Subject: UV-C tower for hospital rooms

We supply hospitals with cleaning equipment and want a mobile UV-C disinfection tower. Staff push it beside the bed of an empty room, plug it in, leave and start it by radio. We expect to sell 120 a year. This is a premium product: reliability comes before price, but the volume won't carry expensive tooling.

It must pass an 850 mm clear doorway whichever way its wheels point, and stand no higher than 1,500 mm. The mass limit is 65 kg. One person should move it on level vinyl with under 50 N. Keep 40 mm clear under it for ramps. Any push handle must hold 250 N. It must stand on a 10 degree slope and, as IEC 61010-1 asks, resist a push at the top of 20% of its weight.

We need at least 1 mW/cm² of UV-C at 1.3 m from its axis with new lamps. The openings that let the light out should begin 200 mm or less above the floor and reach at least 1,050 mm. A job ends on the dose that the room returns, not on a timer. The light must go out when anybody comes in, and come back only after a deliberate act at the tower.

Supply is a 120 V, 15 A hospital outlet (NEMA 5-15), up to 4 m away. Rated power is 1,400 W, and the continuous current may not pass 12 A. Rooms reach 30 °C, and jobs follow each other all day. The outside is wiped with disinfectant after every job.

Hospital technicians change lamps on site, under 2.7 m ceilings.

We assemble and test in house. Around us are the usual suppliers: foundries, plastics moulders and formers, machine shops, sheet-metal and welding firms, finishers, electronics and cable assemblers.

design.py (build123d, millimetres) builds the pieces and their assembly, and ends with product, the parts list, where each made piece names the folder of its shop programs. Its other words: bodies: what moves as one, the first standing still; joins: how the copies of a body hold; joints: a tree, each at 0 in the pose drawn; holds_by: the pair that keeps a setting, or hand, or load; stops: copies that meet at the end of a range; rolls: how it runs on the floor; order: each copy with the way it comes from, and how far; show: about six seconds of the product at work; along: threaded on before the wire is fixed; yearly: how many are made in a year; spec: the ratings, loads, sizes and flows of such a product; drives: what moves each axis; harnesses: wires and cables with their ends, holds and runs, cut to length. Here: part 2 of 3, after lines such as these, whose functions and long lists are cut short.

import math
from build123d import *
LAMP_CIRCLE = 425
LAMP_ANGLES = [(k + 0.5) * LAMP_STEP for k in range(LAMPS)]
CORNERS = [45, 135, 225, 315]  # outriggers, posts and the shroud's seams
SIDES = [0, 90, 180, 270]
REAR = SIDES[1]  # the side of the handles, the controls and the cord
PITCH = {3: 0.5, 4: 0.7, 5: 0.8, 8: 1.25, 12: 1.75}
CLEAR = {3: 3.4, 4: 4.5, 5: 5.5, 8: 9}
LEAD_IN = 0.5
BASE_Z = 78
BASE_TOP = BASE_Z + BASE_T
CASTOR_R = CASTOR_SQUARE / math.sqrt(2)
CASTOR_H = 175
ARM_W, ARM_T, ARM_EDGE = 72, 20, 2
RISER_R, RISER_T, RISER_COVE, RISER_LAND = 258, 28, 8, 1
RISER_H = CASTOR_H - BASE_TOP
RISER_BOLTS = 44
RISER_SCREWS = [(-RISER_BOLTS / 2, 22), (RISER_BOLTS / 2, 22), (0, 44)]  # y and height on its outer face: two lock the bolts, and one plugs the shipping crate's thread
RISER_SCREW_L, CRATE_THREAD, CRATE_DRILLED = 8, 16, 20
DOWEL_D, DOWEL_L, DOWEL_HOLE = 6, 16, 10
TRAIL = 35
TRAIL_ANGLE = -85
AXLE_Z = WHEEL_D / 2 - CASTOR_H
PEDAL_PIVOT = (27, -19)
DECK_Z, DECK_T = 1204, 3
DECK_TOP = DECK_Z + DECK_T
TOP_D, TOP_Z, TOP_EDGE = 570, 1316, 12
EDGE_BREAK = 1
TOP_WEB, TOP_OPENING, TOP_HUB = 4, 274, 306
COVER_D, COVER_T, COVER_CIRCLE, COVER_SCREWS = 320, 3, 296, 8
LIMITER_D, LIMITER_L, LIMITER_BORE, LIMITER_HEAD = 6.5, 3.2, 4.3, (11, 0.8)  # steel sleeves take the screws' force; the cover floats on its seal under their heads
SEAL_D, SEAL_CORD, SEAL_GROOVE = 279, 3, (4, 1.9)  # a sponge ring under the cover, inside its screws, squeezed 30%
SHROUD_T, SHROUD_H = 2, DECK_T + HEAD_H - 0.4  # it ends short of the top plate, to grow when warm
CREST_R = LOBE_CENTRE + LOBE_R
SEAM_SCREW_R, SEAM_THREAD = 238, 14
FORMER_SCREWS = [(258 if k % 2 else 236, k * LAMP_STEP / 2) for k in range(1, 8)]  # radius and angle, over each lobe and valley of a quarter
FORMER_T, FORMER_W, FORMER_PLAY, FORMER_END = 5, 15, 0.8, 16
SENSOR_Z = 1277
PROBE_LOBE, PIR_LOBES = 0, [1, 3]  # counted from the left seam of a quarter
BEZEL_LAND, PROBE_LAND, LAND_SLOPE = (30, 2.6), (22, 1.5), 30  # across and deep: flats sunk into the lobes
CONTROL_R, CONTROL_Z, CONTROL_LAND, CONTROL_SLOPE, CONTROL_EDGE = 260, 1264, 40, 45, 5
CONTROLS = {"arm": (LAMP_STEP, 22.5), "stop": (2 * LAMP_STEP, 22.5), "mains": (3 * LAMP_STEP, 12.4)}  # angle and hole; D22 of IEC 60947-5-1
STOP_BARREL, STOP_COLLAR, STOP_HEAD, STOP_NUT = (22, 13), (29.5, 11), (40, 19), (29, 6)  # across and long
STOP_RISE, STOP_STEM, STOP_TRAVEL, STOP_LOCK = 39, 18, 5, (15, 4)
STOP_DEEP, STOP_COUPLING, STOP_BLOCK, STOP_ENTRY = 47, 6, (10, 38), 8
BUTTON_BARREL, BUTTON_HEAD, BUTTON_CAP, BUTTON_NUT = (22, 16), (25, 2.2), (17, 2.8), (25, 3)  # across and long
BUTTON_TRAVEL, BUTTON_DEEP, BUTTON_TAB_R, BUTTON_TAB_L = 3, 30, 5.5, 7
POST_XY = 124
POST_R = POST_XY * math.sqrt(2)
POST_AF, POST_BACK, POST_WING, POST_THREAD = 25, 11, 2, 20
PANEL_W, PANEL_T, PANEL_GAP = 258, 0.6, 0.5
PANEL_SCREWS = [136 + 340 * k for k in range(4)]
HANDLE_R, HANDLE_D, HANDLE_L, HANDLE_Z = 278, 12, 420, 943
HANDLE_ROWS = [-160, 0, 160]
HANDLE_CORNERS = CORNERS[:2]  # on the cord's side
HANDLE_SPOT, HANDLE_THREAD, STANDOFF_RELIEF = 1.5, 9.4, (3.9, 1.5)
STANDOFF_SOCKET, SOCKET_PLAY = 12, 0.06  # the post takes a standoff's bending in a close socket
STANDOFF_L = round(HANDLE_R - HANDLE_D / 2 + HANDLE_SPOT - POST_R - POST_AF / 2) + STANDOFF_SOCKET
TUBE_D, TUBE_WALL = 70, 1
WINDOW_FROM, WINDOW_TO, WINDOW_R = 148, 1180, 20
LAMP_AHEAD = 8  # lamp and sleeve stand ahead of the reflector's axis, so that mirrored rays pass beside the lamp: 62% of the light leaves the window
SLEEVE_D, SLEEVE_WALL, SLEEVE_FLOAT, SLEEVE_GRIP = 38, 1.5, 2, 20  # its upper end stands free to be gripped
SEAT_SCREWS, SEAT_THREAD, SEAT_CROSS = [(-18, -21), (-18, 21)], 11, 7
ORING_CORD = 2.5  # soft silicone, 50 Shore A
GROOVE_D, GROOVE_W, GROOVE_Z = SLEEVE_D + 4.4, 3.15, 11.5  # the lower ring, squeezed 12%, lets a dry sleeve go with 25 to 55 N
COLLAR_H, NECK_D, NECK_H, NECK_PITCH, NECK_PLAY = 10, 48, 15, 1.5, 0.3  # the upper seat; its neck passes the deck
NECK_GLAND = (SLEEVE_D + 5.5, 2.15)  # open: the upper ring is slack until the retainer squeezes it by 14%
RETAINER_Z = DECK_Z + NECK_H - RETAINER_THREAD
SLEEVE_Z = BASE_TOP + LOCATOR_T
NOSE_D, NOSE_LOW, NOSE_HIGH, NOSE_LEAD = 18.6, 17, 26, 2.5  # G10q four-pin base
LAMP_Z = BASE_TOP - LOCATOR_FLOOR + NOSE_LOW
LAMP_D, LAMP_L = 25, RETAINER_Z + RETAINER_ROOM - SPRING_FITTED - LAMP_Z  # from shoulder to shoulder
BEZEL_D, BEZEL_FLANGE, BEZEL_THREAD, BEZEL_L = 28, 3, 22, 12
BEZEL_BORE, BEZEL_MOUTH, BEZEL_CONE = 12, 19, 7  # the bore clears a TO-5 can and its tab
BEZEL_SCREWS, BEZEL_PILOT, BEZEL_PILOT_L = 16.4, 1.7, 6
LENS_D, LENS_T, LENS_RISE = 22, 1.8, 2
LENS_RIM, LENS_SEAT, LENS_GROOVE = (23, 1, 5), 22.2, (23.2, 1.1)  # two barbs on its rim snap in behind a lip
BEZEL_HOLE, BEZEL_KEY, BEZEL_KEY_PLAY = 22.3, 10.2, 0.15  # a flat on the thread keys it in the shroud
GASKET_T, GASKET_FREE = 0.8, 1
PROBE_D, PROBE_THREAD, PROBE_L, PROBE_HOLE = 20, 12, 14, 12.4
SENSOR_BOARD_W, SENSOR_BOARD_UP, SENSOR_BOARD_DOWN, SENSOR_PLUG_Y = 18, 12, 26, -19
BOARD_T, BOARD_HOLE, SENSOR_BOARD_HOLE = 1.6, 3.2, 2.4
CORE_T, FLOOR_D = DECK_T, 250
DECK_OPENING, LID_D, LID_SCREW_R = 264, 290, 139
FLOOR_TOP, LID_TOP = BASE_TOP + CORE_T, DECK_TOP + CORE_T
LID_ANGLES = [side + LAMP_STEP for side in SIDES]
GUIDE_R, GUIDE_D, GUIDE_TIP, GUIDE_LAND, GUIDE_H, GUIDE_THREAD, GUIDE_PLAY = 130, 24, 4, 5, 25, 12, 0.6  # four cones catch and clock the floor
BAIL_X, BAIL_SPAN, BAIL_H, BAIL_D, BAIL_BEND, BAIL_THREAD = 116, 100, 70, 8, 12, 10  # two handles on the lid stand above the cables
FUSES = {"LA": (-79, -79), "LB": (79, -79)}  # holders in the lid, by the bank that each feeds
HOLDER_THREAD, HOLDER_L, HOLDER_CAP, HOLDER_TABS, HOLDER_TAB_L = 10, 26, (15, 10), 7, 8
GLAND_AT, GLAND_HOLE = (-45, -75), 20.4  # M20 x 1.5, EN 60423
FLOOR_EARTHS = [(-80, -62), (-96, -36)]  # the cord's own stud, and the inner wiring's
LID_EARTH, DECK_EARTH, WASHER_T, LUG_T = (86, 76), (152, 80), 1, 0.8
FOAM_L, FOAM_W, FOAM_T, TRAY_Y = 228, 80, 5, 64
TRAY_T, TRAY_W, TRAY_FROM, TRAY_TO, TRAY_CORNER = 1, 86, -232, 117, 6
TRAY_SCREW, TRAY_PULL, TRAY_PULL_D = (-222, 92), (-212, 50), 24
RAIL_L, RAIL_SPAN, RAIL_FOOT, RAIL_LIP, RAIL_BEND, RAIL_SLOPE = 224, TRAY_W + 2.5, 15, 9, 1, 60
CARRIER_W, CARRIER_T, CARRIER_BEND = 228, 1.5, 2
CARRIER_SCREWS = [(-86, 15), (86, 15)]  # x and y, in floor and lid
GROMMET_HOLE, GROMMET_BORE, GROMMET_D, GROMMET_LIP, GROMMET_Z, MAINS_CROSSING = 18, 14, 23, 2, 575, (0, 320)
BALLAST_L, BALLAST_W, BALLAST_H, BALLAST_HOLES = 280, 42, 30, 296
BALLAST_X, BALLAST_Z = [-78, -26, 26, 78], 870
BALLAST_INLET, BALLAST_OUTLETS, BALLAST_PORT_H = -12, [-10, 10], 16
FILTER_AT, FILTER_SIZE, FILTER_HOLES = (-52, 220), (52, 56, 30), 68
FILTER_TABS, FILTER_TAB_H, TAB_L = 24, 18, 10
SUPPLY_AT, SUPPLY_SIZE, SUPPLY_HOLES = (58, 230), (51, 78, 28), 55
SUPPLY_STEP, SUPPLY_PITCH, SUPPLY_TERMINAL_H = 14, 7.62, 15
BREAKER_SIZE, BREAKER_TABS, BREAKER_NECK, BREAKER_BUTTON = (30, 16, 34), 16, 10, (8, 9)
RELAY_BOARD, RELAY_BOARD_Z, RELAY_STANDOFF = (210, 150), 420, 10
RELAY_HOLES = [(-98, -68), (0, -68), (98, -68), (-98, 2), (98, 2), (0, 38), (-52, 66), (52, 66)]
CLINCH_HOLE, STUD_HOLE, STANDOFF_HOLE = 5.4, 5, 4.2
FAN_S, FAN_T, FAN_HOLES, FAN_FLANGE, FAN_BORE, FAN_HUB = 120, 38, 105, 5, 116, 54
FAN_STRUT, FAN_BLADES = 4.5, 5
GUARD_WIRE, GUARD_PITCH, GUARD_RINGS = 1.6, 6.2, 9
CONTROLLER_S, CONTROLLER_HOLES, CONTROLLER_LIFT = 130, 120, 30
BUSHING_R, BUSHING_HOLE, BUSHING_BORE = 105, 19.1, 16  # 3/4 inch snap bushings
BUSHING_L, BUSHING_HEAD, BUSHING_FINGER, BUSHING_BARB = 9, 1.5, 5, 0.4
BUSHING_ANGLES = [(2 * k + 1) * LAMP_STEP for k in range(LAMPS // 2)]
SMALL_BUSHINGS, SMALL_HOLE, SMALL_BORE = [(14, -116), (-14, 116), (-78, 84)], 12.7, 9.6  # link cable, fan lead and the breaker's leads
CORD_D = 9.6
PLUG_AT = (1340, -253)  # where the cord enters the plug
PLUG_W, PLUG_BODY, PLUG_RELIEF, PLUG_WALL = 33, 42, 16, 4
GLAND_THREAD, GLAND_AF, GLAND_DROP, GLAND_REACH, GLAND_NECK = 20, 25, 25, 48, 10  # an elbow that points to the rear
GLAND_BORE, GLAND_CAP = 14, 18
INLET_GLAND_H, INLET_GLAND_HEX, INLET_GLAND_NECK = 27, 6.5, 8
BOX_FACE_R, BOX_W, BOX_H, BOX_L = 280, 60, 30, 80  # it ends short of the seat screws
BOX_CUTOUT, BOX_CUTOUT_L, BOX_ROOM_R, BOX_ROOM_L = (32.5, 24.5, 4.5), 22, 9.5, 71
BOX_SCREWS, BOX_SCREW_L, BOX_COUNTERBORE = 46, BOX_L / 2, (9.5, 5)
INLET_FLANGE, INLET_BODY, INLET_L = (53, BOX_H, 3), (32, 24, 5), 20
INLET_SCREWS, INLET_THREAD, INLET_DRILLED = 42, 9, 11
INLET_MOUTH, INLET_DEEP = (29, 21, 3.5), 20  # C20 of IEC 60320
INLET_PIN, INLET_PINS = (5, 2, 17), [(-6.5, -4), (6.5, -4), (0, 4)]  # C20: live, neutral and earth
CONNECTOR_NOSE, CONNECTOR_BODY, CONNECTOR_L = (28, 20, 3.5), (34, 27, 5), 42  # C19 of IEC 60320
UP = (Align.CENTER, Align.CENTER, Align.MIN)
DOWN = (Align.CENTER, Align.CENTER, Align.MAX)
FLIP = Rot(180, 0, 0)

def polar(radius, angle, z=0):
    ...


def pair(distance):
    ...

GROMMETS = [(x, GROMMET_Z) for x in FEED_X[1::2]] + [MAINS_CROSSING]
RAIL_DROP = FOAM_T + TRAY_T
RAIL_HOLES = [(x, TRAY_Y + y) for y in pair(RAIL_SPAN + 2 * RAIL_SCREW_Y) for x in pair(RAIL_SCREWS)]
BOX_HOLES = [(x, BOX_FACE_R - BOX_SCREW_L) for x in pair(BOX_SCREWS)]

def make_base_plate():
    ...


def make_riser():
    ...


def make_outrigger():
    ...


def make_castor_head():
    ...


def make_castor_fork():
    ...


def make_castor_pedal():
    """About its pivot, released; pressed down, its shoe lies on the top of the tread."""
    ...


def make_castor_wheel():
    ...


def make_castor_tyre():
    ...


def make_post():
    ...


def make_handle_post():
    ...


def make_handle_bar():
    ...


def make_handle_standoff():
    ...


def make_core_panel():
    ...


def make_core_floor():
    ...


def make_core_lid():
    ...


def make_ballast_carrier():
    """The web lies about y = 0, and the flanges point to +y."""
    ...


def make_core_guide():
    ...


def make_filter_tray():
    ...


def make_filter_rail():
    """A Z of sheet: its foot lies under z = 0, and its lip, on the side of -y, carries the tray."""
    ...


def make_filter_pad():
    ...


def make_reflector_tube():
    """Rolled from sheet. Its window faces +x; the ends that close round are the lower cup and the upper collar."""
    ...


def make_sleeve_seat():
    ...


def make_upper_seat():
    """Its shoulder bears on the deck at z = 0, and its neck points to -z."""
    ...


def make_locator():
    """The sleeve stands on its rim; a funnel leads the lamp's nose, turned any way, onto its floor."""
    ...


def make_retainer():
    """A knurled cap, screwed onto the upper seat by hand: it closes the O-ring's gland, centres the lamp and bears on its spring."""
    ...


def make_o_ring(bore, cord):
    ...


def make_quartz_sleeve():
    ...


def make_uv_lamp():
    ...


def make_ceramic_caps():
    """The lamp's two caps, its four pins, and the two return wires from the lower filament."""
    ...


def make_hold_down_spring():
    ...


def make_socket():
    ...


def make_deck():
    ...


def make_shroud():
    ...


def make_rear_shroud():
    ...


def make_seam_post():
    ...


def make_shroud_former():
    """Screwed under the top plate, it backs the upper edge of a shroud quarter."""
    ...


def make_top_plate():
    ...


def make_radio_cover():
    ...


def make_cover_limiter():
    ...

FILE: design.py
def make_sensor_bezel():
    seat = BEZEL_FLANGE - LENS_T
    with BuildPart() as bezel:
        Cylinder(BEZEL_D / 2, BEZEL_FLANGE, align=UP)
        Cylinder(BEZEL_THREAD / 2, BEZEL_L, align=DOWN)  # M22 x 1
        rims = bezel.edges().filter_by(GeomType.CIRCLE).sort_by(Axis.Z)
        chamfer([rims[0], rims[-1]], EDGE_BREAK)
        with Locations((BEZEL_KEY + BEZEL_D / 2, 0)):
            Box(BEZEL_D, BEZEL_D, BEZEL_L, align=DOWN, mode=Mode.SUBTRACT)
        with BuildSketch(Plane.XZ):  # the detector's bore, its field of view, and the seat of the lens
            Polygon((0, -BEZEL_L), (BEZEL_BORE / 2, -BEZEL_L), (BEZEL_BORE / 2, seat - BEZEL_CONE), (BEZEL_MOUTH / 2, seat),
                    (LENS_SEAT / 2, seat), (LENS_SEAT / 2, BEZEL_FLANGE), (0, BEZEL_FLANGE), align=None)
        revolve(axis=Axis.Z, mode=Mode.SUBTRACT)
        with Locations((0, 0, seat)):
            Cylinder(LENS_GROOVE[0] / 2, LENS_GROOVE[1], align=UP, mode=Mode.SUBTRACT)
        with Locations(*[(0, y, -BEZEL_L) for y in pair(BEZEL_SCREWS)]):
            Cylinder(BEZEL_PILOT / 2, BEZEL_PILOT_L, align=UP, mode=Mode.SUBTRACT)
    return bezel.part


def make_sensor_lens():
    rim_r, rim_t = LENS_RIM[0] / 2, LENS_RIM[1]
    with BuildPart() as lens:
        with BuildSketch(Plane.XZ):
            with BuildLine():
                TangentArc((0, LENS_T + LENS_RISE), (LENS_D / 2, LENS_T), tangent=(1, 0))
                Polyline((LENS_D / 2, LENS_T), (LENS_D / 2, rim_t), (rim_r, rim_t), (rim_r, 0.7 * rim_t), (LENS_D / 2, 0), (BEZEL_MOUTH / 2, 0), (BEZEL_MOUTH / 2, LENS_T))
                TangentArc((0, LENS_T + LENS_RISE - 0.6), (BEZEL_MOUTH / 2, LENS_T), tangent=(1, 0))
                Line((0, LENS_T + LENS_RISE - 0.6), (0, LENS_T + LENS_RISE))
            make_face()
        revolve(axis=Axis.Z)
        with BuildSketch():
            Circle(2 * rim_r)
            Circle(LENS_D / 2, mode=Mode.SUBTRACT)
            Rectangle(4 * rim_r, LENS_RIM[2], mode=Mode.SUBTRACT)
            with GridLocations(0, LENS_RIM[2], 1, 2):  # slits free the barbs
                Rectangle(4 * rim_r, 0.8)
        extrude(amount=LENS_T - 0.2, mode=Mode.SUBTRACT)
    return lens.part


def make_uv_probe():
    with BuildPart() as probe:
        Cylinder(PROBE_D / 2, 3, align=UP)
        chamfer(probe.edges().sort_by(Axis.Z)[-1], 1)
        Cylinder(5, 7, align=UP)  # diffuser
        fillet(probe.edges().sort_by(Axis.Z)[-1], 3.5)
        Cylinder(PROBE_THREAD / 2, PROBE_L, align=DOWN)
    return probe.part


# ---- Boards ----

def make_sensor_board():
    with BuildPart() as board:
        with BuildSketch():
            with Locations((0, (SENSOR_BOARD_UP - SENSOR_BOARD_DOWN) / 2)):
                Rectangle(SENSOR_BOARD_W, SENSOR_BOARD_UP + SENSOR_BOARD_DOWN)
            with GridLocations(0, BEZEL_SCREWS, 1, 2):
                Circle(SENSOR_BOARD_HOLE / 2, mode=Mode.SUBTRACT)
        extrude(amount=BOARD_T)
    return board.part


def make_relay_board():
    with BuildPart() as board:
        with BuildSketch():
            Rectangle(*RELAY_BOARD)
            with Locations(*RELAY_HOLES):
                Circle(BOARD_HOLE / 2, mode=Mode.SUBTRACT)
        extrude(amount=BOARD_T)
    return board.part


def make_controller_board():
    with BuildPart() as board:
        with BuildSketch():
            Rectangle(CONTROLLER_S, CONTROLLER_S)
            with GridLocations(CONTROLLER_HOLES, CONTROLLER_HOLES, 2, 2):
                Circle(BOARD_HOLE / 2, mode=Mode.SUBTRACT)
        extrude(amount=BOARD_T)
    return board.part


# ---- Bought electrical units ----

def make_ballast():
    with BuildPart() as ballast:
        Box(BALLAST_W, BALLAST_L, BALLAST_H, align=UP)
        fillet(ballast.edges().filter_by(Axis.Y).group_by(Axis.Z)[-1], 3)
        with BuildSketch():
            RectangleRounded(BALLAST_W, BALLAST_HOLES + 14, 4)
            with GridLocations(0, BALLAST_HOLES, 1, 2):
                Circle(CLEAR[4] / 2, mode=Mode.SUBTRACT)
        extrude(amount=1)
        with Locations((BALLAST_INLET, -BALLAST_L / 2, BALLAST_PORT_H), *[(x, BALLAST_L / 2, BALLAST_PORT_H) for x in BALLAST_OUTLETS]):
            Box(14, 4, 12)  # mains socket below, two lamp sockets above
    return ballast.part


def make_line_filter():
    with BuildPart() as unit:
        Box(*FILTER_SIZE, align=UP)
        fillet(unit.edges().filter_by(Axis.Z), 4)
        with BuildSketch():
            SlotCenterToCenter(FILTER_HOLES, 14)
            with GridLocations(FILTER_HOLES, 0, 2, 1):
                Circle(CLEAR[4] / 2, mode=Mode.SUBTRACT)
        extrude(amount=1)
        with Locations(*[(x, 0, FILTER_TAB_H) for x in pair(FILTER_TABS)]):
            Box(6.3, FILTER_SIZE[1] + 2 * TAB_L, 0.8)  # 6.3 mm tabs: line below, load above
    return unit.part


def make_power_supply():
    width, length, height = SUPPLY_SIZE
    with BuildPart() as supply:
        with Locations((0, -SUPPLY_STEP / 2)):
            Box(width, length - SUPPLY_STEP, height, align=UP)
        Box(width, length, 1.5, align=UP)
        with Locations((0, (length - SUPPLY_STEP) / 2 - 1)):  # five screw terminals between barriers
            Box(5 * SUPPLY_PITCH, SUPPLY_STEP - 2, SUPPLY_TERMINAL_H, align=UP)
            with GridLocations(SUPPLY_PITCH, 0, 6, 1):
                Box(1, SUPPLY_STEP - 2, height - 5, align=UP)
        with Locations((0, -SUPPLY_STEP / 2, height)):
            with GridLocations(8, 8, 4, 6):
                Cylinder(2.5, 2, mode=Mode.SUBTRACT)
        with GridLocations(0, SUPPLY_HOLES, 1, 2):
            Cylinder(3 / 2, 4, align=UP, mode=Mode.SUBTRACT)
    return supply.part


def make_breaker():
    """Its shoulder bears behind the panel at z = 0."""
    with BuildPart() as breaker:
        Box(*BREAKER_SIZE, align=DOWN)
        fillet(breaker.edges().filter_by(Axis.Z), 2)
        Cylinder(PROBE_THREAD / 2, BREAKER_NECK, align=UP)
        with Locations((0, 0, BREAKER_NECK)):
            Hole(BREAKER_BUTTON[0] / 2 + 0.1, BUTTON_TRAVEL + 1)
        with Locations(*[(x, 0, -BREAKER_SIZE[2]) for x in pair(BREAKER_TABS)]):
            Box(6.3, 0.8, TAB_L, align=DOWN)
    return breaker.part


def make_button_cap(across, high):
    with BuildPart() as cap:
        Cylinder(across / 2, high, align=UP)
        fillet(cap.edges().sort_by(Axis.Z)[-1], LEAD_IN)
    return cap.part


def make_arm_switch():
    with BuildPart() as body:
        Cylinder(BUTTON_HEAD[0] / 2, BUTTON_HEAD[1], align=UP)
        chamfer(body.edges().sort_by(Axis.Z)[-1], EDGE_BREAK)
        Cylinder(BUTTON_BARREL[0] / 2, BUTTON_BARREL[1], align=DOWN)
        Cylinder(BUTTON_BARREL[0] / 2 - 1, BUTTON_DEEP, align=DOWN)
        with Locations((0, 0, -BUTTON_DEEP)):
            with Locations((0, 0), *[polar(BUTTON_TAB_R, side) for side in SIDES]):
                Box(0.5, 2.8, BUTTON_TAB_L, align=DOWN)
        with Locations((0, 0, BUTTON_HEAD[1])):
            Hole(BUTTON_CAP[0] / 2 + 0.1, BUTTON_HEAD[1] + BUTTON_TRAVEL)
    return body.part


def make_arm_nut():
    with BuildPart() as nut:
        with Locations((0, 0, -SHROUD_T - BUTTON_NUT[1])):
            add(make_nut(BUTTON_BARREL[0], *BUTTON_NUT))
    return nut.part


def make_stop_body():
    with BuildPart() as body:
        Cylinder(STOP_COLLAR[0] / 2, STOP_COLLAR[1], align=UP)
        fillet(body.edges().sort_by(Axis.Z)[-1], EDGE_BREAK)
        Cylinder(STOP_BARREL[0] / 2, STOP_BARREL[1], align=DOWN)
        with Locations((0, 0, STOP_COLLAR[1])):
            Hole(STOP_STEM / 2 + 0.15, STOP_TRAVEL + 1)
    return body.part


def make_stop_button():
    """The mushroom latches when struck, and only its key lets it out again."""
    with BuildPart() as head:
        with Locations((0, 0, STOP_RISE)):
            Cylinder(STOP_HEAD[0] / 2, STOP_HEAD[1], align=DOWN)
            fillet(head.edges().sort_by(Axis.Z)[-1], STOP_HEAD[1] / 2)
            fillet(head.edges().sort_by(Axis.Z)[0], EDGE_BREAK)
            Cylinder(STOP_STEM / 2, STOP_RISE - STOP_COLLAR[1] + 1, align=DOWN)
            Cylinder(STOP_LOCK[0] / 2, STOP_LOCK[1], align=UP)
            Box(2, STOP_LOCK[0] / 2, STOP_LOCK[1], align=UP, mode=Mode.SUBTRACT)
    return head.part


def make_stop_nut():
    with BuildPart() as nut:
        with BuildSketch(Plane.XY.offset(-SHROUD_T)):
            Circle(STOP_NUT[0] / 2)
            Circle(STOP_BARREL[0] / 2, mode=Mode.SUBTRACT)
            with PolarLocations(STOP_NUT[0] / 2, 12):
                Circle(0.05 * STOP_NUT[0], mode=Mode.SUBTRACT)
        extrude(amount=-STOP_NUT[1])
    return nut.part


def make_stop_contacts():
    with BuildPart() as contacts:
        with Locations((0, 0, -STOP_BARREL[1])):
            Box(STOP_COLLAR[0], STOP_COLLAR[0], STOP_COUPLING, align=DOWN)
            fillet(contacts.edges().filter_by(Axis.Z), 2)
            with GridLocations(STOP_BLOCK[0], 0, 2, 1):
                Box(STOP_BLOCK[0] - 0.3, STOP_BLOCK[1], STOP_DEEP - STOP_BARREL[1], align=DOWN)
        with Locations((0, 0, STOP_ENTRY - STOP_DEEP)):  # the wires go in at the blocks' ends
            with GridLocations(*STOP_BLOCK, 2, 2):
                Box(4.5, 12, 4.5, mode=Mode.SUBTRACT)
    return contacts.part


def make_fuse_holder():
    with BuildPart() as holder:
        Cylinder(HOLDER_CAP[0] / 2, HOLDER_CAP[1], align=UP)
        chamfer(holder.edges().sort_by(Axis.Z)[-1], EDGE_BREAK)
        with Locations((0, 0, HOLDER_CAP[1])):  # the slot of its bayonet cap
            Box(8, 1.2, 2, align=DOWN, mode=Mode.SUBTRACT)
        Cylinder(PROBE_THREAD / 2, HOLDER_THREAD, align=DOWN)
        Cylinder(PROBE_THREAD / 2 - 0.75, HOLDER_L, align=DOWN)
        with Locations(*[(x, 0, -HOLDER_L) for x in pair(HOLDER_TABS)]):
            Box(0.5, 4.8, HOLDER_TAB_L, align=DOWN)
    return holder.part


def make_bail():
    left, right = pair(BAIL_SPAN)
    with BuildPart() as bail:
        with BuildLine(Plane.YZ):
            FilletPolyline((left, 0), (left, BAIL_H - BAIL_D / 2), (right, BAIL_H - BAIL_D / 2), (right, 0), radius=BAIL_BEND)
        with BuildSketch():
            with Locations((0, left)):
                Circle(BAIL_D / 2)
        sweep()
        with GridLocations(0, BAIL_SPAN, 1, 2):
            Cylinder(4 / 2, BAIL_THREAD, align=UP, mode=Mode.SUBTRACT)
    return bail.part


def make_fan_frame():
    with BuildPart() as frame:
        with BuildSketch(Plane.XY, Plane.XY.offset(FAN_T - FAN_FLANGE)):
            RectangleRounded(FAN_S, FAN_S, 6)
        extrude(amount=FAN_FLANGE)
        Cylinder(FAN_S / 2 - 0.2, FAN_T, align=UP)
        Cylinder(FAN_BORE / 2, FAN_T, align=UP, mode=Mode.SUBTRACT)
        Cylinder(FAN_HUB / 2, FAN_STRUT, align=UP)
        Cylinder(FAN_HUB / 2 - 6, FAN_T - 10, align=UP)  # stator
        Box(FAN_BORE + 1, FAN_STRUT, FAN_STRUT, align=UP)
        Box(FAN_STRUT, FAN_BORE + 1, FAN_STRUT, align=UP)
        with GridLocations(FAN_HOLES, FAN_HOLES, 2, 2):
            Cylinder(4.3 / 2, FAN_T, align=UP, mode=Mode.SUBTRACT)
    return frame.part


def make_fan_rotor():
    low, high, tip = FAN_STRUT + 0.4, FAN_T - 0.5, FAN_BORE / 2 - 1.5
    with BuildPart() as blade:
        for radius, lean in ((FAN_HUB / 2 - 4, 48), (tip + 2, 28)):
            across, along, _ = polar(1, lean)
            half = 0.45 * (high - low) / along
            with BuildSketch(Plane((radius, 0, (low + high) / 2), (0, across, along), (1, 0, 0))):
                with BuildLine():
                    ThreePointArc((-half, 0), (0, half * 0.14 + 1.3), (half, 0))
                    ThreePointArc((half, 0), (0, half * 0.14), (-half, 0))
                make_face()
        loft()
        Cylinder(tip, FAN_T, align=UP, mode=Mode.INTERSECT)
    with BuildPart() as rotor:
        with Locations((0, 0, low)):
            Cylinder(FAN_HUB / 2, high - low, align=UP)
        fillet(rotor.edges().group_by(Axis.Z)[-1], 2)
        with PolarLocations(0, FAN_BLADES):
            add(blade.part)
        Cylinder(FAN_HUB / 2 - 5.8, FAN_T - 9.8, align=UP, mode=Mode.SUBTRACT)
    return rotor.part


def make_fan_guard():
    reach = FAN_HOLES / math.sqrt(2)
    with BuildPart() as guard:
        with BuildSketch():
            for angle in CORNERS[:2]:
                Rectangle(2 * reach, GUARD_WIRE, rotation=angle)
            with GridLocations(FAN_HOLES, FAN_HOLES, 2, 2):
                Circle(CLEAR[4] / 2 + GUARD_WIRE)
                Circle(CLEAR[4] / 2, mode=Mode.SUBTRACT)
        extrude(amount=GUARD_WIRE)
        with Locations((0, 0, 1.25 * GUARD_WIRE)):
            for ring in range(1, GUARD_RINGS + 1):
                Torus(ring * GUARD_PITCH, GUARD_WIRE / 2)
    return guard.part


def make_cable_gland():
    """An elbow under z = 0 that turns the cord toward +y; its cap is tightened on the cord."""
    with BuildLine(Plane.YZ) as bend:
        turn = JernArc((0, 0), (0, -1), GLAND_DROP, 90)
        Line(turn @ 1, (GLAND_REACH - GLAND_CAP, -GLAND_DROP))
    with BuildPart() as gland:
        with BuildSketch(Plane((0, GLAND_REACH, -GLAND_DROP), (1, 0, 0), (0, -1, 0))):
            RegularPolygon(GLAND_AF / 2, 6, major_radius=False)
            Circle(CORD_D / 2, mode=Mode.SUBTRACT)
        extrude(amount=GLAND_CAP)
        fillet(gland.edges().filter_by(GeomType.CIRCLE).sort_by(Axis.Y)[-1], 4)
        with BuildSketch() as pipe:
            Circle(GLAND_THREAD / 2)
            Circle(GLAND_BORE / 2, mode=Mode.SUBTRACT)
        sweep(path=bend.line)
        extrude(pipe.sketch, amount=GLAND_NECK)
        with BuildSketch():
            Circle(GLAND_AF / 2 + 1)
            Circle(GLAND_BORE / 2 + 1, mode=Mode.SUBTRACT)
        extrude(amount=-4)
    return gland.part


def make_inlet_box():
    """The inlet seats on its face at z = 0, and its side toward +y lies under the base plate."""
    with BuildPart() as box:
        Box(BOX_W, BOX_H, BOX_L, align=DOWN)
        with BuildSketch():
            RectangleRounded(*BOX_CUTOUT)
        extrude(amount=-BOX_CUTOUT_L, mode=Mode.SUBTRACT)
        ends = box.edges().group_by(Axis.Z)
        chamfer(ends[0] + ends[-1], LEAD_IN)
        with BuildSketch():  # room for the receptacles and the cores
            RectangleRounded(*BOX_CUTOUT[:2], BOX_ROOM_R)
        extrude(amount=-BOX_ROOM_L, mode=Mode.SUBTRACT)
        Hole(GLAND_THREAD / 2)  # M20 x 1.5, EN 60423
        with GridLocations(INLET_SCREWS, 0, 2, 1):
            Hole(3 / 2, INLET_DRILLED)
        with Locations(*[Plane((x, -BOX_H / 2, -BOX_SCREW_L), z_dir=(0, -1, 0)) for x in pair(BOX_SCREWS)]):
            CounterBoreHole(CLEAR[5] / 2, BOX_COUNTERBORE[0] / 2, BOX_COUNTERBORE[1])
    return box.part


def make_mains_inlet():
    """Its flange seats on z = 0."""
    with BuildPart() as inlet:
        with BuildSketch():
            RectangleRounded(*INLET_FLANGE[:2], BOX_ROOM_R)
            with GridLocations(INLET_SCREWS, 0, 2, 1):
                Circle(CLEAR[3] / 2, mode=Mode.SUBTRACT)
        extrude(amount=INLET_FLANGE[2])
        with BuildSketch():
            RectangleRounded(*INLET_BODY)
        extrude(amount=-INLET_L)
        with BuildSketch(Plane.XY.offset(INLET_FLANGE[2])):
            RectangleRounded(*INLET_MOUTH)
        extrude(amount=-INLET_DEEP, mode=Mode.SUBTRACT)
        with Locations(*[(*pin, INLET_FLANGE[2] - INLET_DEEP) for pin in INLET_PINS]):
            Box(*INLET_PIN, align=UP)
        with Locations(*[(*pin, -INLET_L) for pin in INLET_PINS]):
            Box(6.3, 0.8, TAB_L, align=DOWN)
    return inlet.part


def make_inlet_gland():
    """It seats on z = 0; its dome nut is tightened on the lead."""
    with BuildPart() as gland:
        Cylinder(GLAND_AF / 2 - 1, INLET_GLAND_H, align=UP)
        fillet(gland.edges().sort_by(Axis.Z)[-1], 5)
        with BuildSketch(Plane.XY, Plane.XY.offset(INLET_GLAND_H - GLAND_CAP)):
            RegularPolygon(GLAND_AF / 2, 6, major_radius=False, rotation=30)
        extrude(amount=INLET_GLAND_HEX)
        Cylinder(GLAND_THREAD / 2, INLET_GLAND_NECK, align=DOWN)
        Hole(CORD_D / 2)
        Cylinder(GLAND_BORE / 2, 2 * INLET_GLAND_NECK, mode=Mode.SUBTRACT)
    return gland.part


def make_cord_connector():
    """Its shoulder is at z = 0. It locks on the inlet's earth pin until the slide on top is drawn back."""
    width, height, _ = CONNECTOR_BODY
    with BuildPart() as connector:
        with BuildSketch():
            RectangleRounded(*CONNECTOR_BODY)
        extrude(amount=CONNECTOR_L)
        fillet(connector.edges().group_by(Axis.Z)[-1], 2)
        with Locations((0, 0, CONNECTOR_L)):
            Cone(height / 2 - 2, CORD_D / 2 + 3, PLUG_RELIEF, align=UP)
        with Locations((0, height / 2, CONNECTOR_L / 2)):
            Box(width / 3, PLUG_WALL, CONNECTOR_L / 3)
        with BuildSketch():
            RectangleRounded(*CONNECTOR_NOSE)
            with Locations(*INLET_PINS):
                Rectangle(*INLET_PIN[:2], mode=Mode.SUBTRACT)
        extrude(amount=-INLET_DEEP)
        with Locations((0, 0, PLUG_WALL)):
            Box(width - 2 * PLUG_WALL, height - 2 * PLUG_WALL, CONNECTOR_L - 2 * PLUG_WALL, align=UP, mode=Mode.SUBTRACT)
            Cylinder(CORD_D / 2, CONNECTOR_L + PLUG_RELIEF, align=UP, mode=Mode.SUBTRACT)
    return connector.part


def make_mains_plug():
    """The cord enters its clamp at z = 0."""
    with BuildPart() as plug:
        Cone(CORD_D / 2 + 5, PLUG_W / 2, PLUG_RELIEF, align=UP)
        with Locations((0, 0, PLUG_RELIEF)):
            Cylinder(PLUG_W / 2, PLUG_BODY, align=UP)
            fillet(plug.edges().sort_by(Axis.Z)[-1], 2)
            Cylinder(PLUG_W / 2 - PLUG_WALL, PLUG_BODY - PLUG_WALL, align=UP, mode=Mode.SUBTRACT)
        Cylinder(CORD_D / 2, PLUG_RELIEF, align=UP, mode=Mode.SUBTRACT)
    return plug.part


def make_plug_blades():
    """NEMA 5-15P."""
    with BuildPart() as blades:
        with Locations(*[(x, 5.2) for x in pair(12.7)]):
            Box(1.52, 6.35, 17.5, align=UP)
        with Locations((0, 5.2 - 11.9)):
            Cylinder(4.75 / 2, 20.6, align=UP)
    return blades.part

def make_bushing(hole, bore):
    """Its head lies on z = 0; two barbed fingers spring out under the lid."""
    body, catch = hole / 2 - 0.05, -CORE_T - 0.2
    with BuildPart() as bushing:
        with BuildSketch(Plane.XZ):
            Polygon((bore / 2, catch), (hole / 2 + BUSHING_BARB, catch), (body, catch - 4), (bore / 2, catch - 4), align=None)
        revolve(axis=Axis.Z)
        Box(2 * hole, BUSHING_FINGER, 2 * BUSHING_L, mode=Mode.INTERSECT)
        Cylinder(body, BUSHING_L, align=DOWN)
        with GridLocations(0, BUSHING_FINGER, 1, 2):
            Box(2 * hole, 1, BUSHING_L, align=DOWN, mode=Mode.SUBTRACT)
        Cylinder(hole / 2 + BUSHING_HEAD, BUSHING_HEAD, align=UP)
        Hole(bore / 2)
        fillet(bushing.edges().group_by(Axis.Z)[-1], 1)
    return bushing.part


def make_grommet():
    with BuildPart() as grommet:
        with Locations((0, 0, GROMMET_LIP / 2), (0, 0, -CARRIER_T - GROMMET_LIP / 2)):
            Cylinder(GROMMET_D / 2, GROMMET_LIP)
        fillet(grommet.edges().filter_by(GeomType.CIRCLE), 0.4 * GROMMET_LIP)
        Cylinder(GROMMET_HOLE / 2, CARRIER_T, align=DOWN)
        Hole(GROMMET_BORE / 2)
        fillet(grommet.edges().filter_by(GeomType.CIRCLE).filter_by(lambda rim: math.isclose(rim.radius, GROMMET_BORE / 2)), 0.2 * GROMMET_LIP)
    return grommet.part


# ---- Fasteners ----

BUTTON_HEADS = {3: (5.7, 1.65, 2), 4: (7.6, 2.2, 2.5), 5: (9.5, 2.75, 3), 8: (14, 4.4, 5)}  # across, high, key
CAP_HEADS = {4: (7, 3), 5: (8.5, 4), 8: (13, 6)}  # across, key


def make_button_screw(d, length):
    across, high, key = BUTTON_HEADS[d]
    with BuildPart() as screw:
        with BuildSketch(Plane.XZ):
            with BuildLine():
                Polyline((0.65 * key, high), (0, high), (0, -length), (0.4 * d, -length), (d / 2, 0.1 * d - length), (d / 2, 0), (across / 2, 0), (across / 2, 0.15 * high))
                RadiusArc((across / 2, 0.15 * high), (0.65 * key, high), -0.6 * across)
            make_face()
        revolve(axis=Axis.Z)
        with BuildSketch(Plane.XY.offset(high)):
            RegularPolygon(key / 2, 6, major_radius=False)
        extrude(amount=-0.6 * high, mode=Mode.SUBTRACT)
    return screw.part


def make_cap_screw(d, length):
    across, key = CAP_HEADS[d]
    with BuildPart() as screw:
        Cylinder(across / 2, d, align=UP)
        Cylinder(d / 2, length, align=DOWN)
        rims = screw.edges().filter_by(GeomType.CIRCLE).sort_by(Axis.Z)
        chamfer([rims[0], rims[-1]], 0.6)
        with BuildSketch(Plane.XY.offset(d)):
            RegularPolygon(key / 2, 6, major_radius=False)
        extrude(amount=-0.55 * d, mode=Mode.SUBTRACT)
    return screw.part


def make_set_screw(d, length):
    with BuildPart() as screw:
        Cylinder(d / 2, length, align=DOWN)
        chamfer(screw.edges().sort_by(Axis.Z)[0], 0.6)
        with BuildSketch():
            RegularPolygon(d / 4, 6, major_radius=False)
        extrude(amount=-0.6 * d, mode=Mode.SUBTRACT)
    return screw.part


def make_tapping_screw():
    with BuildPart() as screw:
        Cylinder(4.2 / 2, 1.8, align=UP)
        chamfer(screw.edges().sort_by(Axis.Z)[-1], 0.7)
        Cylinder(2.2 / 2, 4.7, align=DOWN)
        with Locations((0, 0, -4.7)):
            Cone(0.2, 2.2 / 2, 1.8, align=DOWN)
        with Locations((0, 0, 1.8)):
            Box(2.2, 0.5, 2, mode=Mode.SUBTRACT)
            Box(0.5, 2.2, 2, mode=Mode.SUBTRACT)
    return screw.part


def make_nut(d, flats, high):
    with BuildPart() as nut:
        with BuildSketch():
            RegularPolygon(flats / 2, 6, major_radius=False)
            Circle(d / 2, mode=Mode.SUBTRACT)
        extrude(amount=high)
    return nut.part


def make_lock_nut(d, flats, hexagon, high):
    with BuildPart() as nut:
        add(make_nut(d, flats, hexagon))
        Cylinder(flats / 2 - 0.3, high, align=UP)
        Hole(d / 2)
    return nut.part


def make_ring(bore, across, high):
    with BuildPart() as ring:
        Cylinder(across / 2, high, align=UP)
        Hole(bore / 2)
    return ring.part


def make_lock_washer():
    with BuildPart() as washer:
        add(make_ring(5.3, 10, WASHER_T))
        with PolarLocations(5, 12):
            Box(2.4, 0.8, WASHER_T, align=UP, mode=Mode.SUBTRACT)
    return washer.part


def make_dowel():
    with BuildPart() as dowel:
        Cylinder(DOWEL_D / 2, DOWEL_L, align=UP)
        chamfer(dowel.edges().filter_by(GeomType.CIRCLE), 0.6)
    return dowel.part


def make_clinch_nut():
    with BuildPart() as nut:
        Cylinder(7.9 / 2, 2, align=UP)
        Cylinder(CLINCH_HOLE / 2, 0.9, align=DOWN)
        Hole(4 / 2)
    return nut.part


def make_earth_stud():
    with BuildPart() as stud:
        Cylinder(STUD_HOLE / 2, 12, align=UP)
        chamfer(stud.edges().sort_by(Axis.Z)[-1], 0.6)
    return stud.part


def make_hexagon_standoff():
    with BuildPart() as standoff:
        with BuildSketch():
            RegularPolygon(5.5 / 2, 6, major_radius=False, rotation=30)
        extrude(amount=CONTROLLER_LIFT)
        Cylinder(3 / 2, 6, align=DOWN)
        with Locations((0, 0, CONTROLLER_LIFT)):
            Cylinder(3 / 2, 6, align=DOWN, mode=Mode.SUBTRACT)
    return standoff.part


# ---- Where each copy stands ----

OUTWARD = Plane.YZ.location  # z points away from the tower's axis, y up
INWARD = Rot(0, 0, 180) * OUTWARD


def around(angles, radius, z):
    return [Rot(0, 0, angle) * Pos(radius, 0, z) for angle in angles]


def each(places, *shifts):
    return [place * shift for place in places for shift in shifts]


def on_carrier(x, z, lift=0, side=-1):
    """On the carrier's front (side -1) or back (side 1), with z off the sheet and y up."""
    return Plane((x, side * (CARRIER_T / 2 + lift), z + CORE_T), (-side, 0, 0), (0, side, 0)).location


def spot(place, x=0, y=0, z=0):
    return [round(v, 3) for v in (place * Pos(x, y, z)).position]


def way(place, x=0, y=0, z=1):
    return [round(v, 6) for v in (place * Pos(x, y, z)).position - place.position]


stations = around(LAMP_ANGLES, LAMP_CIRCLE / 2, 0)
castors = [Pos(polar(CASTOR_R, corner, CASTOR_H)) * Rot(0, 0, TRAIL_ANGLE) for corner in CORNERS]
wheels = each(castors, Pos(TRAIL, 0, AXLE_Z) * Rot(-90, 0, 0))
handles = around(HANDLE_CORNERS, POST_R + POST_AF / 2 - STANDOFF_SOCKET + STANDOFF_L - HANDLE_SPOT + HANDLE_D / 2, HANDLE_Z)
handle_rows = each(around(HANDLE_CORNERS, POST_R, HANDLE_Z), *[Pos(0, 0, row) for row in HANDLE_ROWS])
panels = each(around(SIDES, POST_XY + POST_AF / 2, BASE_TOP), OUTWARD)
lamps = each(stations, Pos(LAMP_AHEAD, 0))
seat_screws = each(stations, *[Pos(at) for at in SEAT_SCREWS])
bezels = each(around([corner + LAMP_ANGLES[lobe] for corner in CORNERS for lobe in PIR_LOBES], CREST_R - BEZEL_LAND[1] + GASKET_T, SENSOR_Z), OUTWARD * Rot(0, 0, 90))
probes = each(around([corner + LAMP_ANGLES[PROBE_LOBE] for corner in CORNERS], CREST_R - PROBE_LAND[1] + GASKET_T, SENSOR_Z), OUTWARD)
*button_lands, mains_place = each(around([CORNERS[0] + angle for angle, _ in CONTROLS.values()], CONTROL_R, CONTROL_Z), OUTWARD)
arm_place, stop_place = each(button_lands, Pos(0, 0, GASKET_T))
on_gasket, behind_gasket = Pos(0, 0, -(GASKET_T + GASKET_FREE) / 2), Pos(0, 0, -GASKET_T - SHROUD_T) * FLIP
ballast_holes = [(x, BALLAST_Z + z) for x in BALLAST_X for z in pair(BALLAST_HOLES)]
filter_holes = [(FILTER_AT[0] + x, FILTER_AT[1]) for x in pair(FILTER_HOLES)]
fan_holes = [Pos(x, y) for x in pair(FAN_HOLES) for y in pair(FAN_HOLES)]
controller_holes = [Pos(x, y, LID_TOP) for x in pair(CONTROLLER_HOLES) for y in pair(CONTROLLER_HOLES)]
cover_holes = around([k * 360 / COVER_SCREWS for k in range(COVER_SCREWS)], COVER_CIRCLE / 2, TOP_Z)
earths = [Pos(*at, FLOOR_TOP) for at in FLOOR_EARTHS] + [Pos(*LID_EARTH, LID_TOP), Pos(*DECK_EARTH, DECK_TOP)]
plug_place = Pos(*PLUG_AT, PLUG_W / 2) * OUTWARD
inlet_place = Rot(0, 0, REAR) * Pos(BOX_FACE_R, 0, BASE_Z - BOX_H / 2) * OUTWARD

PLACES = {
    "Base plate": [Pos(0, 0, BASE_Z)],
    "Riser": around(CORNERS, RISER_R, BASE_TOP),
    "Outrigger": around(CORNERS, CASTOR_R, CASTOR_H),
    "Dowel": around(CORNERS, RISER_R, BASE_TOP - DOWEL_L / 2) + around(CORNERS, RISER_R, CASTOR_H - DOWEL_L / 2),
    "Outrigger bolt": each(around(CORNERS, RISER_R, BASE_Z), *[Pos(0, y) * FLIP for y in pair(RISER_BOLTS)]),
    "Riser screw": each(around(CORNERS, RISER_R, BASE_TOP), *[Pos(8 / 2 + RISER_SCREW_L, *at) * OUTWARD for at in RISER_SCREWS]),
    "Castor head": castors,
    "Castor fork": castors,
    "Castor pedal": each(castors, Pos(PEDAL_PIVOT[0], 0, PEDAL_PIVOT[1])),
    "Castor wheel": wheels,
    "Castor tyre": wheels,
    "Stem washer": around(CORNERS, CASTOR_R, CASTOR_H + ARM_T),
    "Stem nut": around(CORNERS, CASTOR_R, CASTOR_H + ARM_T + 2.5),
    "Core floor": [Pos(0, 0, BASE_TOP)],
    "Core guide": around(CORNERS, GUIDE_R, BASE_TOP),
    "Guide stud": each(around(CORNERS, GUIDE_R, BASE_Z + 2), FLIP),
    "Filter rail": each([Pos(0, TRAY_Y, BASE_Z)], *[Rot(0, 0, turn) * Pos(0, RAIL_SPAN / 2) for turn in (180, 0)]),
    "Rail screw": [Pos(*at, BASE_Z - TRAY_T) * FLIP for at in RAIL_HOLES],
    "Filter tray": [Pos(0, 0, BASE_Z - RAIL_DROP)],
    "Filter pad": [Pos(0, TRAY_Y, BASE_Z - FOAM_T)],
    "Tray standoff": [Pos(*TRAY_SCREW, BASE_Z - RAIL_DROP)],
    "Tray screw": [Pos(*TRAY_SCREW, BASE_TOP)],
    "Core lid": [Pos(0, 0, DECK_TOP)],
    "Lid screw": around(LID_ANGLES, LID_SCREW_R, LID_TOP),
    "Bail": [Pos(x, 0, LID_TOP) for x in pair(2 * BAIL_X)],
    "Bail screw": [Pos(x, y, DECK_TOP) * FLIP for x in pair(2 * BAIL_X) for y in pair(BAIL_SPAN)],
    "Fuse holder": [Pos(*at, LID_TOP) for at in FUSES.values()],
    "Holder nut": [Pos(*at, DECK_TOP) * FLIP for at in FUSES.values()],
    "Cable gland": [Pos(*GLAND_AT, BASE_TOP)],
    "Gland nut": [Pos(*GLAND_AT, FLOOR_TOP)],
    "Inlet box": [inlet_place],
    "Box screw": [Pos(*at, BASE_Z - BOX_H + BOX_COUNTERBORE[1]) * FLIP for at in BOX_HOLES],
    "Inlet gland": [inlet_place * Pos(0, 0, -BOX_L) * FLIP],
    "Mains inlet": [inlet_place],
    "Inlet screw": each([inlet_place], *[Pos(x, 0, INLET_FLANGE[2]) for x in pair(INLET_SCREWS)]),
    "Cord connector": [inlet_place * Pos(0, 0, INLET_FLANGE[2])],
    "Earth stud": each(earths, Pos(0, 0, -CORE_T)),
    "Earth lock washer": earths,
    "Earth nut": each(earths, Pos(0, 0, WASHER_T + LUG_T)),
    "Post": around([corner for corner in CORNERS if corner not in HANDLE_CORNERS], POST_R, BASE_TOP),
    "Handle post": around(HANDLE_CORNERS, POST_R, BASE_TOP),
    "Post foot screw": each(around(CORNERS, POST_R, BASE_Z), FLIP),
    "Post head screw": around(CORNERS, POST_R, DECK_TOP),
    "Handle bar": handles,
    "Handle standoff": each(handle_rows, Pos(POST_AF / 2 - STANDOFF_SOCKET, 0) * OUTWARD),
    "Handle screw": each(handle_rows, Pos(-POST_AF / 2, 0) * INWARD),
    "Core panel": panels,
    "Panel screw": each(panels, *[Pos(x, z - BASE_TOP, PANEL_T) for x in pair(2 * POST_XY) for z in PANEL_SCREWS]),
    "Ballast carrier": [Pos(0, 0, CORE_T)],
    "Clinch nut": ([Pos(*at, FLOOR_TOP + CARRIER_T) for at in CARRIER_SCREWS] + [Pos(*at, DECK_TOP - CARRIER_T) * FLIP for at in CARRIER_SCREWS]
                   + each(around(LID_ANGLES, LID_SCREW_R, DECK_Z), FLIP)),
    "Carrier screw": [Pos(*at, BASE_TOP) * FLIP for at in CARRIER_SCREWS] + [Pos(*at, LID_TOP) for at in CARRIER_SCREWS],
    "Grommet": [on_carrier(*at) for at in GROMMETS],
    "Ballast": [on_carrier(x, BALLAST_Z, 0, side) for x in BALLAST_X for side in (-1, 1)],
    "Line filter": [on_carrier(*FILTER_AT)],
    "Unit screw": [on_carrier(*at, 1) for at in ballast_holes + filter_holes],
    "Unit nut": [on_carrier(*at, 1, 1) for at in ballast_holes] + [on_carrier(*at, 0, 1) for at in filter_holes],
    "Power supply": [on_carrier(*SUPPLY_AT)],
    "Supply screw": [on_carrier(SUPPLY_AT[0], SUPPLY_AT[1] + z, 0, 1) for z in pair(SUPPLY_HOLES)],
    "Clinch standoff": [on_carrier(x, RELAY_BOARD_Z + z, -CARRIER_T) for x, z in RELAY_HOLES],
    "Relay board": [on_carrier(0, RELAY_BOARD_Z, RELAY_STANDOFF - CARRIER_T)],
    "Relay board screw": [on_carrier(x, RELAY_BOARD_Z + z, RELAY_STANDOFF - CARRIER_T + BOARD_T) for x, z in RELAY_HOLES],
    "Reflector tube": each(stations, Pos(0, 0, BASE_TOP)),
    "Sleeve seat": each(stations, Pos(0, 0, BASE_TOP)),
    "Tube screw": each(stations, Pos(-TUBE_D / 2, 0, BASE_TOP + SEAT_CROSS) * INWARD),
    "Seat screw": each(seat_screws, Pos(0, 0, BASE_Z) * FLIP),
    "Upper seat": each(stations, Pos(0, 0, DECK_Z) * FLIP),
    "Upper seat screw": each(seat_screws, Pos(0, 0, DECK_TOP)),
    "O-ring": each(lamps, Pos(0, 0, BASE_TOP + GROOVE_Z)) + each(lamps, Pos(0, 0, DECK_Z + NECK_H - NECK_GLAND[1] / 2)),
    "Locator": each(lamps, Pos(0, 0, BASE_TOP)),
    "Quartz sleeve": each(lamps, Pos(0, 0, SLEEVE_Z)),
    "UV lamp": each(lamps, Pos(0, 0, LAMP_Z)),
    "Ceramic caps": each(lamps, Pos(0, 0, LAMP_Z)),
    "Hold-down spring": each(lamps, Pos(0, 0, LAMP_Z + LAMP_L)),
    "Retainer": each(lamps, Pos(0, 0, RETAINER_Z)),
    "Socket": each(lamps, Pos(0, 0, LAMP_Z + LAMP_L + NOSE_HIGH)),
    "Deck": [Pos(0, 0, DECK_Z)],
    "Bushing": around(BUSHING_ANGLES, BUSHING_R, LID_TOP),
    "Small bushing": [Pos(*at, LID_TOP) for at in SMALL_BUSHINGS],
    "Fan frame": [Pos(0, 0, DECK_TOP) * FLIP],
    "Fan rotor": [Pos(0, 0, DECK_TOP) * FLIP],
    "Fan guard": [Pos(0, 0, LID_TOP), Pos(0, 0, DECK_TOP - FAN_T) * FLIP],
    "Fan screw": each(fan_holes, Pos(0, 0, LID_TOP + GUARD_WIRE)),
    "Fan nut": each(fan_holes, Pos(0, 0, DECK_TOP - FAN_T - GUARD_WIRE) * FLIP),
    "Hexagon standoff": controller_holes,
    "Controller board": [Pos(0, 0, LID_TOP + CONTROLLER_LIFT)],
    "Controller screw": each(controller_holes, Pos(0, 0, CONTROLLER_LIFT + BOARD_T)),
    "Seam post": around(CORNERS, SEAM_SCREW_R, DECK_TOP),
    "Seam screw": each(around(CORNERS, SEAM_SCREW_R, DECK_Z), FLIP),
    "Shroud": around([side for side in SIDES if side != REAR], 0, DECK_Z),
    "Rear shroud": around([REAR], 0, DECK_Z),
    "Breaker": [mains_place * Pos(0, 0, -SHROUD_T) * Rot(0, 0, 90)],
    "Breaker button": [mains_place * Pos(0, 0, BREAKER_NECK - SHROUD_T - 1)],
    "Breaker nut": [mains_place],
    "Stop body": [stop_place],
    "Stop button": [stop_place],
    "Stop nut": button_lands[1:],
    "Stop contacts": [stop_place],
    "Arm switch": [arm_place],
    "Arm button": [arm_place],
    "Arm nut": button_lands[:1],
    "Bezel gasket": each([*bezels, arm_place, stop_place], on_gasket),
    "Sensor bezel": bezels,
    "Sensor lens": each(bezels, Pos(0, 0, BEZEL_FLANGE - LENS_T)),
    "Bezel nut": each(bezels, behind_gasket),
    "Sensor board": each(bezels, Pos(0, 0, -BEZEL_L - BOARD_T)),
    "Sensor screw": each(bezels, *[Pos(0, y, -BEZEL_L - BOARD_T) * FLIP for y in pair(BEZEL_SCREWS)]),
    "UV probe": probes,
    "Probe gasket": each(probes, on_gasket),
    "Probe nut": each(probes, behind_gasket),
    "Top plate": [Pos(0, 0, TOP_Z)],
    "Shroud former": around(CORNERS, 0, TOP_Z - TOP_WEB - FORMER_T),
    "Former screw": [Pos(polar(radius, corner + angle, TOP_Z)) for corner in CORNERS for radius, angle in FORMER_SCREWS],
    "Top screw": around(CORNERS, SEAM_SCREW_R, TOP_Z),
    "Cover seal": [Pos(0, 0, TOP_Z + (LIMITER_L - COVER_T - SEAL_GROOVE[1]) / 2)],
    "Radio cover": [Pos(0, 0, TOP_Z + LIMITER_L - COVER_T)],
    "Cover limiter": cover_holes,
    "Cover screw": each(cover_holes, Pos(0, 0, LIMITER_L + LIMITER_HEAD[1])),
    "Mains plug": [plug_place],
    "Plug blades": [plug_place * Pos(0, 0, PLUG_RELIEF + PLUG_BODY)],
}


def placed(name, piece):
    return [place * piece for place in PLACES[name]]


if __name__ == "__main__":
    assembly = Compound(children=[
        *placed("Base plate", make_base_plate()),  # Base plate
        *placed("Riser", make_riser()),  # Riser
        *placed("Outrigger", make_outrigger()),  # Outrigger
        *placed("Dowel", make_dowel()),  # Dowel
        *placed("Outrigger bolt", make_cap_screw(8, 110)),  # Outrigger bolt
        *placed("Riser screw", make_set_screw(8, RISER_SCREW_L)),  # Riser screw
        *placed("Castor head", make_castor_head()),  # Castor head
        *placed("Castor fork", make_castor_fork()),  # Castor fork
        *placed("Castor pedal", make_castor_pedal()),  # Castor pedal
        *placed("Castor wheel", make_castor_wheel()),  # Castor wheel
        *placed("Castor tyre", make_castor_tyre()),  # Castor tyre
        *placed("Stem washer", make_ring(13, 24, 2.5)),  # Stem washer
        *placed("Stem nut", make_nut(12, 18, 6)),  # Stem nut
        *placed("Core floor", make_core_floor()),  # Core floor
        *placed("Core guide", make_core_guide()),  # Core guide
        *placed("Guide stud", make_set_screw(5, 16)),  # Guide stud
        *placed("Filter rail", make_filter_rail()),  # Filter rail
        *placed("Rail screw", make_button_screw(3, 6)),  # Rail screw
        *placed("Filter tray", make_filter_tray()),  # Filter tray
        *placed("Filter pad", make_filter_pad()),  # Filter pad
        *placed("Tray standoff", make_ring(3, STANDOFF_HOLE, RAIL_DROP)),  # Tray standoff
        *placed("Tray screw", make_button_screw(3, 16)),  # Tray screw
        *placed("Core lid", make_core_lid()),  # Core lid
        *placed("Lid screw", make_button_screw(4, 10)),  # Lid screw
        *placed("Bail", make_bail()),  # Bail
        *placed("Bail screw", make_button_screw(4, 10)),  # Bail screw
        *placed("Fuse holder", make_fuse_holder()),  # Fuse holder
        *placed("Holder nut", make_nut(12, 14, 2)),  # Holder nut
        *placed("Cable gland", make_cable_gland()),  # Cable gland
        *placed("Gland nut", make_nut(GLAND_THREAD, 26, 6)),  # Gland nut
        *placed("Inlet box", make_inlet_box()),  # Inlet box
        *placed("Box screw", make_cap_screw(5, 35)),  # Box screw
        *placed("Inlet gland", make_inlet_gland()),  # Inlet gland
        *placed("Mains inlet", make_mains_inlet()),  # Mains inlet
        *placed("Inlet screw", make_button_screw(3, 10)),  # Inlet screw
        *placed("Cord connector", make_cord_connector()),  # Cord connector
        *placed("Earth lock washer", make_lock_washer()),  # Earth lock washer
        *placed("Earth stud", make_earth_stud()),  # Earth stud
        *placed("Earth nut", make_lock_nut(5, 8, 4.7, 6.2)),  # Earth nut
        *placed("Post", make_post()),  # Post
        *placed("Handle post", make_handle_post()),  # Handle post
        *placed("Post foot screw", make_cap_screw(8, 25)),  # Post foot screw
        *placed("Post head screw", make_button_screw(8, 20)),  # Post head screw
        *placed("Handle bar", make_handle_bar()),  # Handle bar
        *placed("Handle standoff", make_handle_standoff()),  # Handle standoff
        *placed("Handle screw", make_cap_screw(5, 20)),  # Handle screw
        *placed("Core panel", make_core_panel()),  # Core panel
        *placed("Panel screw", make_button_screw(3, 6)),  # Panel screw
        *placed("Ballast carrier", make_ballast_carrier()),  # Ballast carrier
        *placed("Clinch nut", make_clinch_nut()),  # Clinch nut
        *placed("Carrier screw", make_button_screw(4, 10)),  # Carrier screw
        *placed("Grommet", make_grommet()),  # Grommet
        *placed("Ballast", make_ballast()),  # Ballast
        *placed("Line filter", make_line_filter()),  # Line filter
        *placed("Unit screw", make_button_screw(4, 10)),  # Unit screw
        *placed("Unit nut", make_lock_nut(4, 7, 3.2, 5)),  # Unit nut
        *placed("Power supply", make_power_supply()),  # Power supply
        *placed("Supply screw", make_button_screw(3, 5)),  # Supply screw
        *placed("Clinch standoff", make_ring(3, STANDOFF_HOLE, RELAY_STANDOFF)),  # Clinch standoff
        *placed("Relay board", make_relay_board()),  # Relay board
        *placed("Relay board screw", make_button_screw(3, 6)),  # Relay board screw
        *placed("Reflector tube", make_reflector_tube()),  # Reflector tube
        *placed("Sleeve seat", make_sleeve_seat()),  # Sleeve seat
        *placed("Tube screw", make_button_screw(3, 6)),  # Tube screw
        *placed("Seat screw", make_button_screw(4, 16)),  # Seat screw
        *placed("Upper seat", make_upper_seat()),  # Upper seat
        *placed("Upper seat screw", make_button_screw(4, 10)),  # Upper seat screw
        *placed("O-ring", make_o_ring(SLEEVE_D, ORING_CORD)),  # O-ring
        *placed("Locator", make_locator()),  # Locator
        *placed("Quartz sleeve", make_quartz_sleeve()),  # Quartz sleeve
        *placed("UV lamp", make_uv_lamp()),  # UV lamp
        *placed("Ceramic caps", make_ceramic_caps()),  # Ceramic caps
        *placed("Hold-down spring", make_hold_down_spring()),  # Hold-down spring
        *placed("Retainer", make_retainer()),  # Retainer
        *placed("Socket", make_socket()),  # Socket
        *placed("Deck", make_deck()),  # Deck
        *placed("Bushing", make_bushing(BUSHING_HOLE, BUSHING_BORE)),  # Bushing
        *placed("Small bushing", make_bushing(SMALL_HOLE, SMALL_BORE)),  # Small bushing
        *placed("Fan frame", make_fan_frame()),  # Fan frame
        *placed("Fan rotor", make_fan_rotor()),  # Fan rotor
        *placed("Fan guard", make_fan_guard()),  # Fan guard
        *placed("Fan screw", make_cap_screw(4, 50)),  # Fan screw
        *placed("Fan nut", make_lock_nut(4, 7, 3.2, 5)),  # Fan nut
        *placed("Hexagon standoff", make_hexagon_standoff()),  # Hexagon standoff
        *placed("Controller board", make_controller_board()),  # Controller board
        *placed("Controller screw", make_button_screw(3, 6)),  # Controller screw
        *placed("Seam post", make_seam_post()),  # Seam post
        *placed("Seam screw", make_button_screw(5, 12)),  # Seam screw
        *placed("Shroud", make_shroud()),  # Shroud
        *placed("Rear shroud", make_rear_shroud()),  # Rear shroud
        *placed("Breaker", make_breaker()),  # Breaker
        *placed("Breaker button", make_button_cap(*BREAKER_BUTTON)),  # Breaker button
        *placed("Breaker nut", make_nut(12, 17, 4)),  # Breaker nut
        *placed("Stop body", make_stop_body()),  # Stop body
        *placed("Stop button", make_stop_button()),  # Stop button
        *placed("Stop nut", make_stop_nut()),  # Stop nut
        *placed("Stop contacts", make_stop_contacts()),  # Stop contacts
        *placed("Arm switch", make_arm_switch()),  # Arm switch
        *placed("Arm button", make_button_cap(*BUTTON_CAP)),  # Arm button
        *placed("Arm nut", make_arm_nut()),  # Arm nut
        *placed("Bezel gasket", make_ring(BEZEL_THREAD, BEZEL_D, GASKET_FREE)),  # Bezel gasket
        *placed("Sensor bezel", make_sensor_bezel()),  # Sensor bezel
        *placed("Sensor lens", make_sensor_lens()),  # Sensor lens
        *placed("Bezel nut", make_nut(22, 25, 3)),  # Bezel nut
        *placed("Sensor board", make_sensor_board()),  # Sensor board
        *placed("Sensor screw", make_tapping_screw()),  # Sensor screw
        *placed("UV probe", make_uv_probe()),  # UV probe
        *placed("Probe gasket", make_ring(PROBE_THREAD, PROBE_D, GASKET_FREE)),  # Probe gasket
        *placed("Probe nut", make_nut(12, 14, 2)),  # Probe nut
        *placed("Top plate", make_top_plate()),  # Top plate
        *placed("Shroud former", make_shroud_former()),  # Shroud former
        *placed("Former screw", make_button_screw(4, 10)),  # Former screw
        *placed("Top screw", make_button_screw(5, 12)),  # Top screw
        *placed("Cover seal", make_o_ring(SEAL_D, SEAL_CORD)),  # Cover seal
        *placed("Radio cover", make_radio_cover()),  # Radio cover
        *placed("Cover limiter", make_cover_limiter()),  # Cover limiter
        *placed("Cover screw", make_button_screw(4, 10)),  # Cover screw
        *placed("Mains plug", make_mains_plug()),  # Mains plug
        *placed("Plug blades", make_plug_blades()),  # Plug blades
    ])


def copies(name, group=None, size=1):
    """The names of all copies of a piece, or of those in one group of that size."""
    names = [f"{name}-{k + 1}" for k in range(len(PLACES[name]))]
    return names if group is None else names[group * size:(group + 1) * size]


def place_of(copy):
    name, _, number = copy.rpartition("-")
    return PLACES[name][int(number) - 1]


def put(names, travel, side=1):
    """Steps that bring copies in along their own z, from above it (side 1) or below."""
    ways = {}
    for name in names:
        ways.setdefault(tuple(v + 0.0 for v in way(place_of(name), z=side)), []).append(name)
    return [{"put": group, "from": list(source), "travel": travel} for source, group in ways.items()]


def built(name, steps, **move):
    return [{"group": name, "steps": steps}, {"put": ["@" + name], **{key.rstrip("_"): value for key, value in move.items()}}]


def thread(male, d, start, end, pitch=None):
    return {"male": male, "d": d, "pitch": pitch or PITCH[d], "from": list(start), "to": list(end)}


def both_ends(d, length, depth):
    return [thread(False, d, (0, 0, 0), (0, 0, depth)), thread(False, d, (0, 0, length), (0, 0, length - depth))]


def made(folder, material, finish, threads=None):
    return {"folder": folder, "material": material, "finish": finish, **({"threads": threads} if threads else {})}


def unit(name, material, finish, grams, threads=None, **more):
    return {"bought": name, "material": material, "finish": finish, "grams": grams, **({"threads": threads} if threads else {}), **more}


def stainless(name):
    return {"bought": name, "material": "stainless steel 304", "finish": "stainless steel"}


def tube_steps(k, source, travel):
    """A reflector tube is built on its lower seat, and brought to its place from there."""
    steps = [{"put": copies("Sleeve seat", k)}, *put(copies("O-ring", k), 25), *put(copies("Reflector tube", k), 30), *put(copies("Tube screw", k), 12)]
    return built(f"tube {k + 1}", steps, from_=source, travel=travel)


def through_window(name, k, lift):
    return {"put": copies(name, k), "path": [[0, 0, lift], way(stations[k], 2 * TUBE_D, 0, 0)]}


def side_steps(side):
    """One side's panel and four tubes go in from that side, between base and head: the outer tubes square to their outriggers, then the inner ones.
    Locators and upper seats follow through the tubes' windows."""
    panel = SIDES.index(side)
    tubes = [(LAMP_ANGLES.index((side + hand * LAMP_ANGLES[row]) % 360), side + hand * turn) for row, turn in ((1, -CORNERS[0]), (0, LAMP_ANGLES[0])) for hand in (-1, 1)]
    return [*put(copies("Core panel", panel), 250), *put(copies("Panel screw", panel, 2 * len(PANEL_SCREWS)), 12),
            *[step for k, angle in tubes for step in tube_steps(k, way(Rot(0, 0, angle), 1, 0, 0), 3 * TUBE_D)],
            *[through_window("Locator", k, RISER_H + 2 * ARM_T) for k, _ in tubes],
            *put([screw for k, _ in tubes for screw in copies("Seat screw", k, 2)], 25),
            *[through_window("Upper seat", k, WINDOW_TO - WINDOW_R - DECK_TOP) for k, _ in tubes],
            *put([screw for k, _ in tubes for screw in copies("Upper seat screw", k, 2)], 20)]
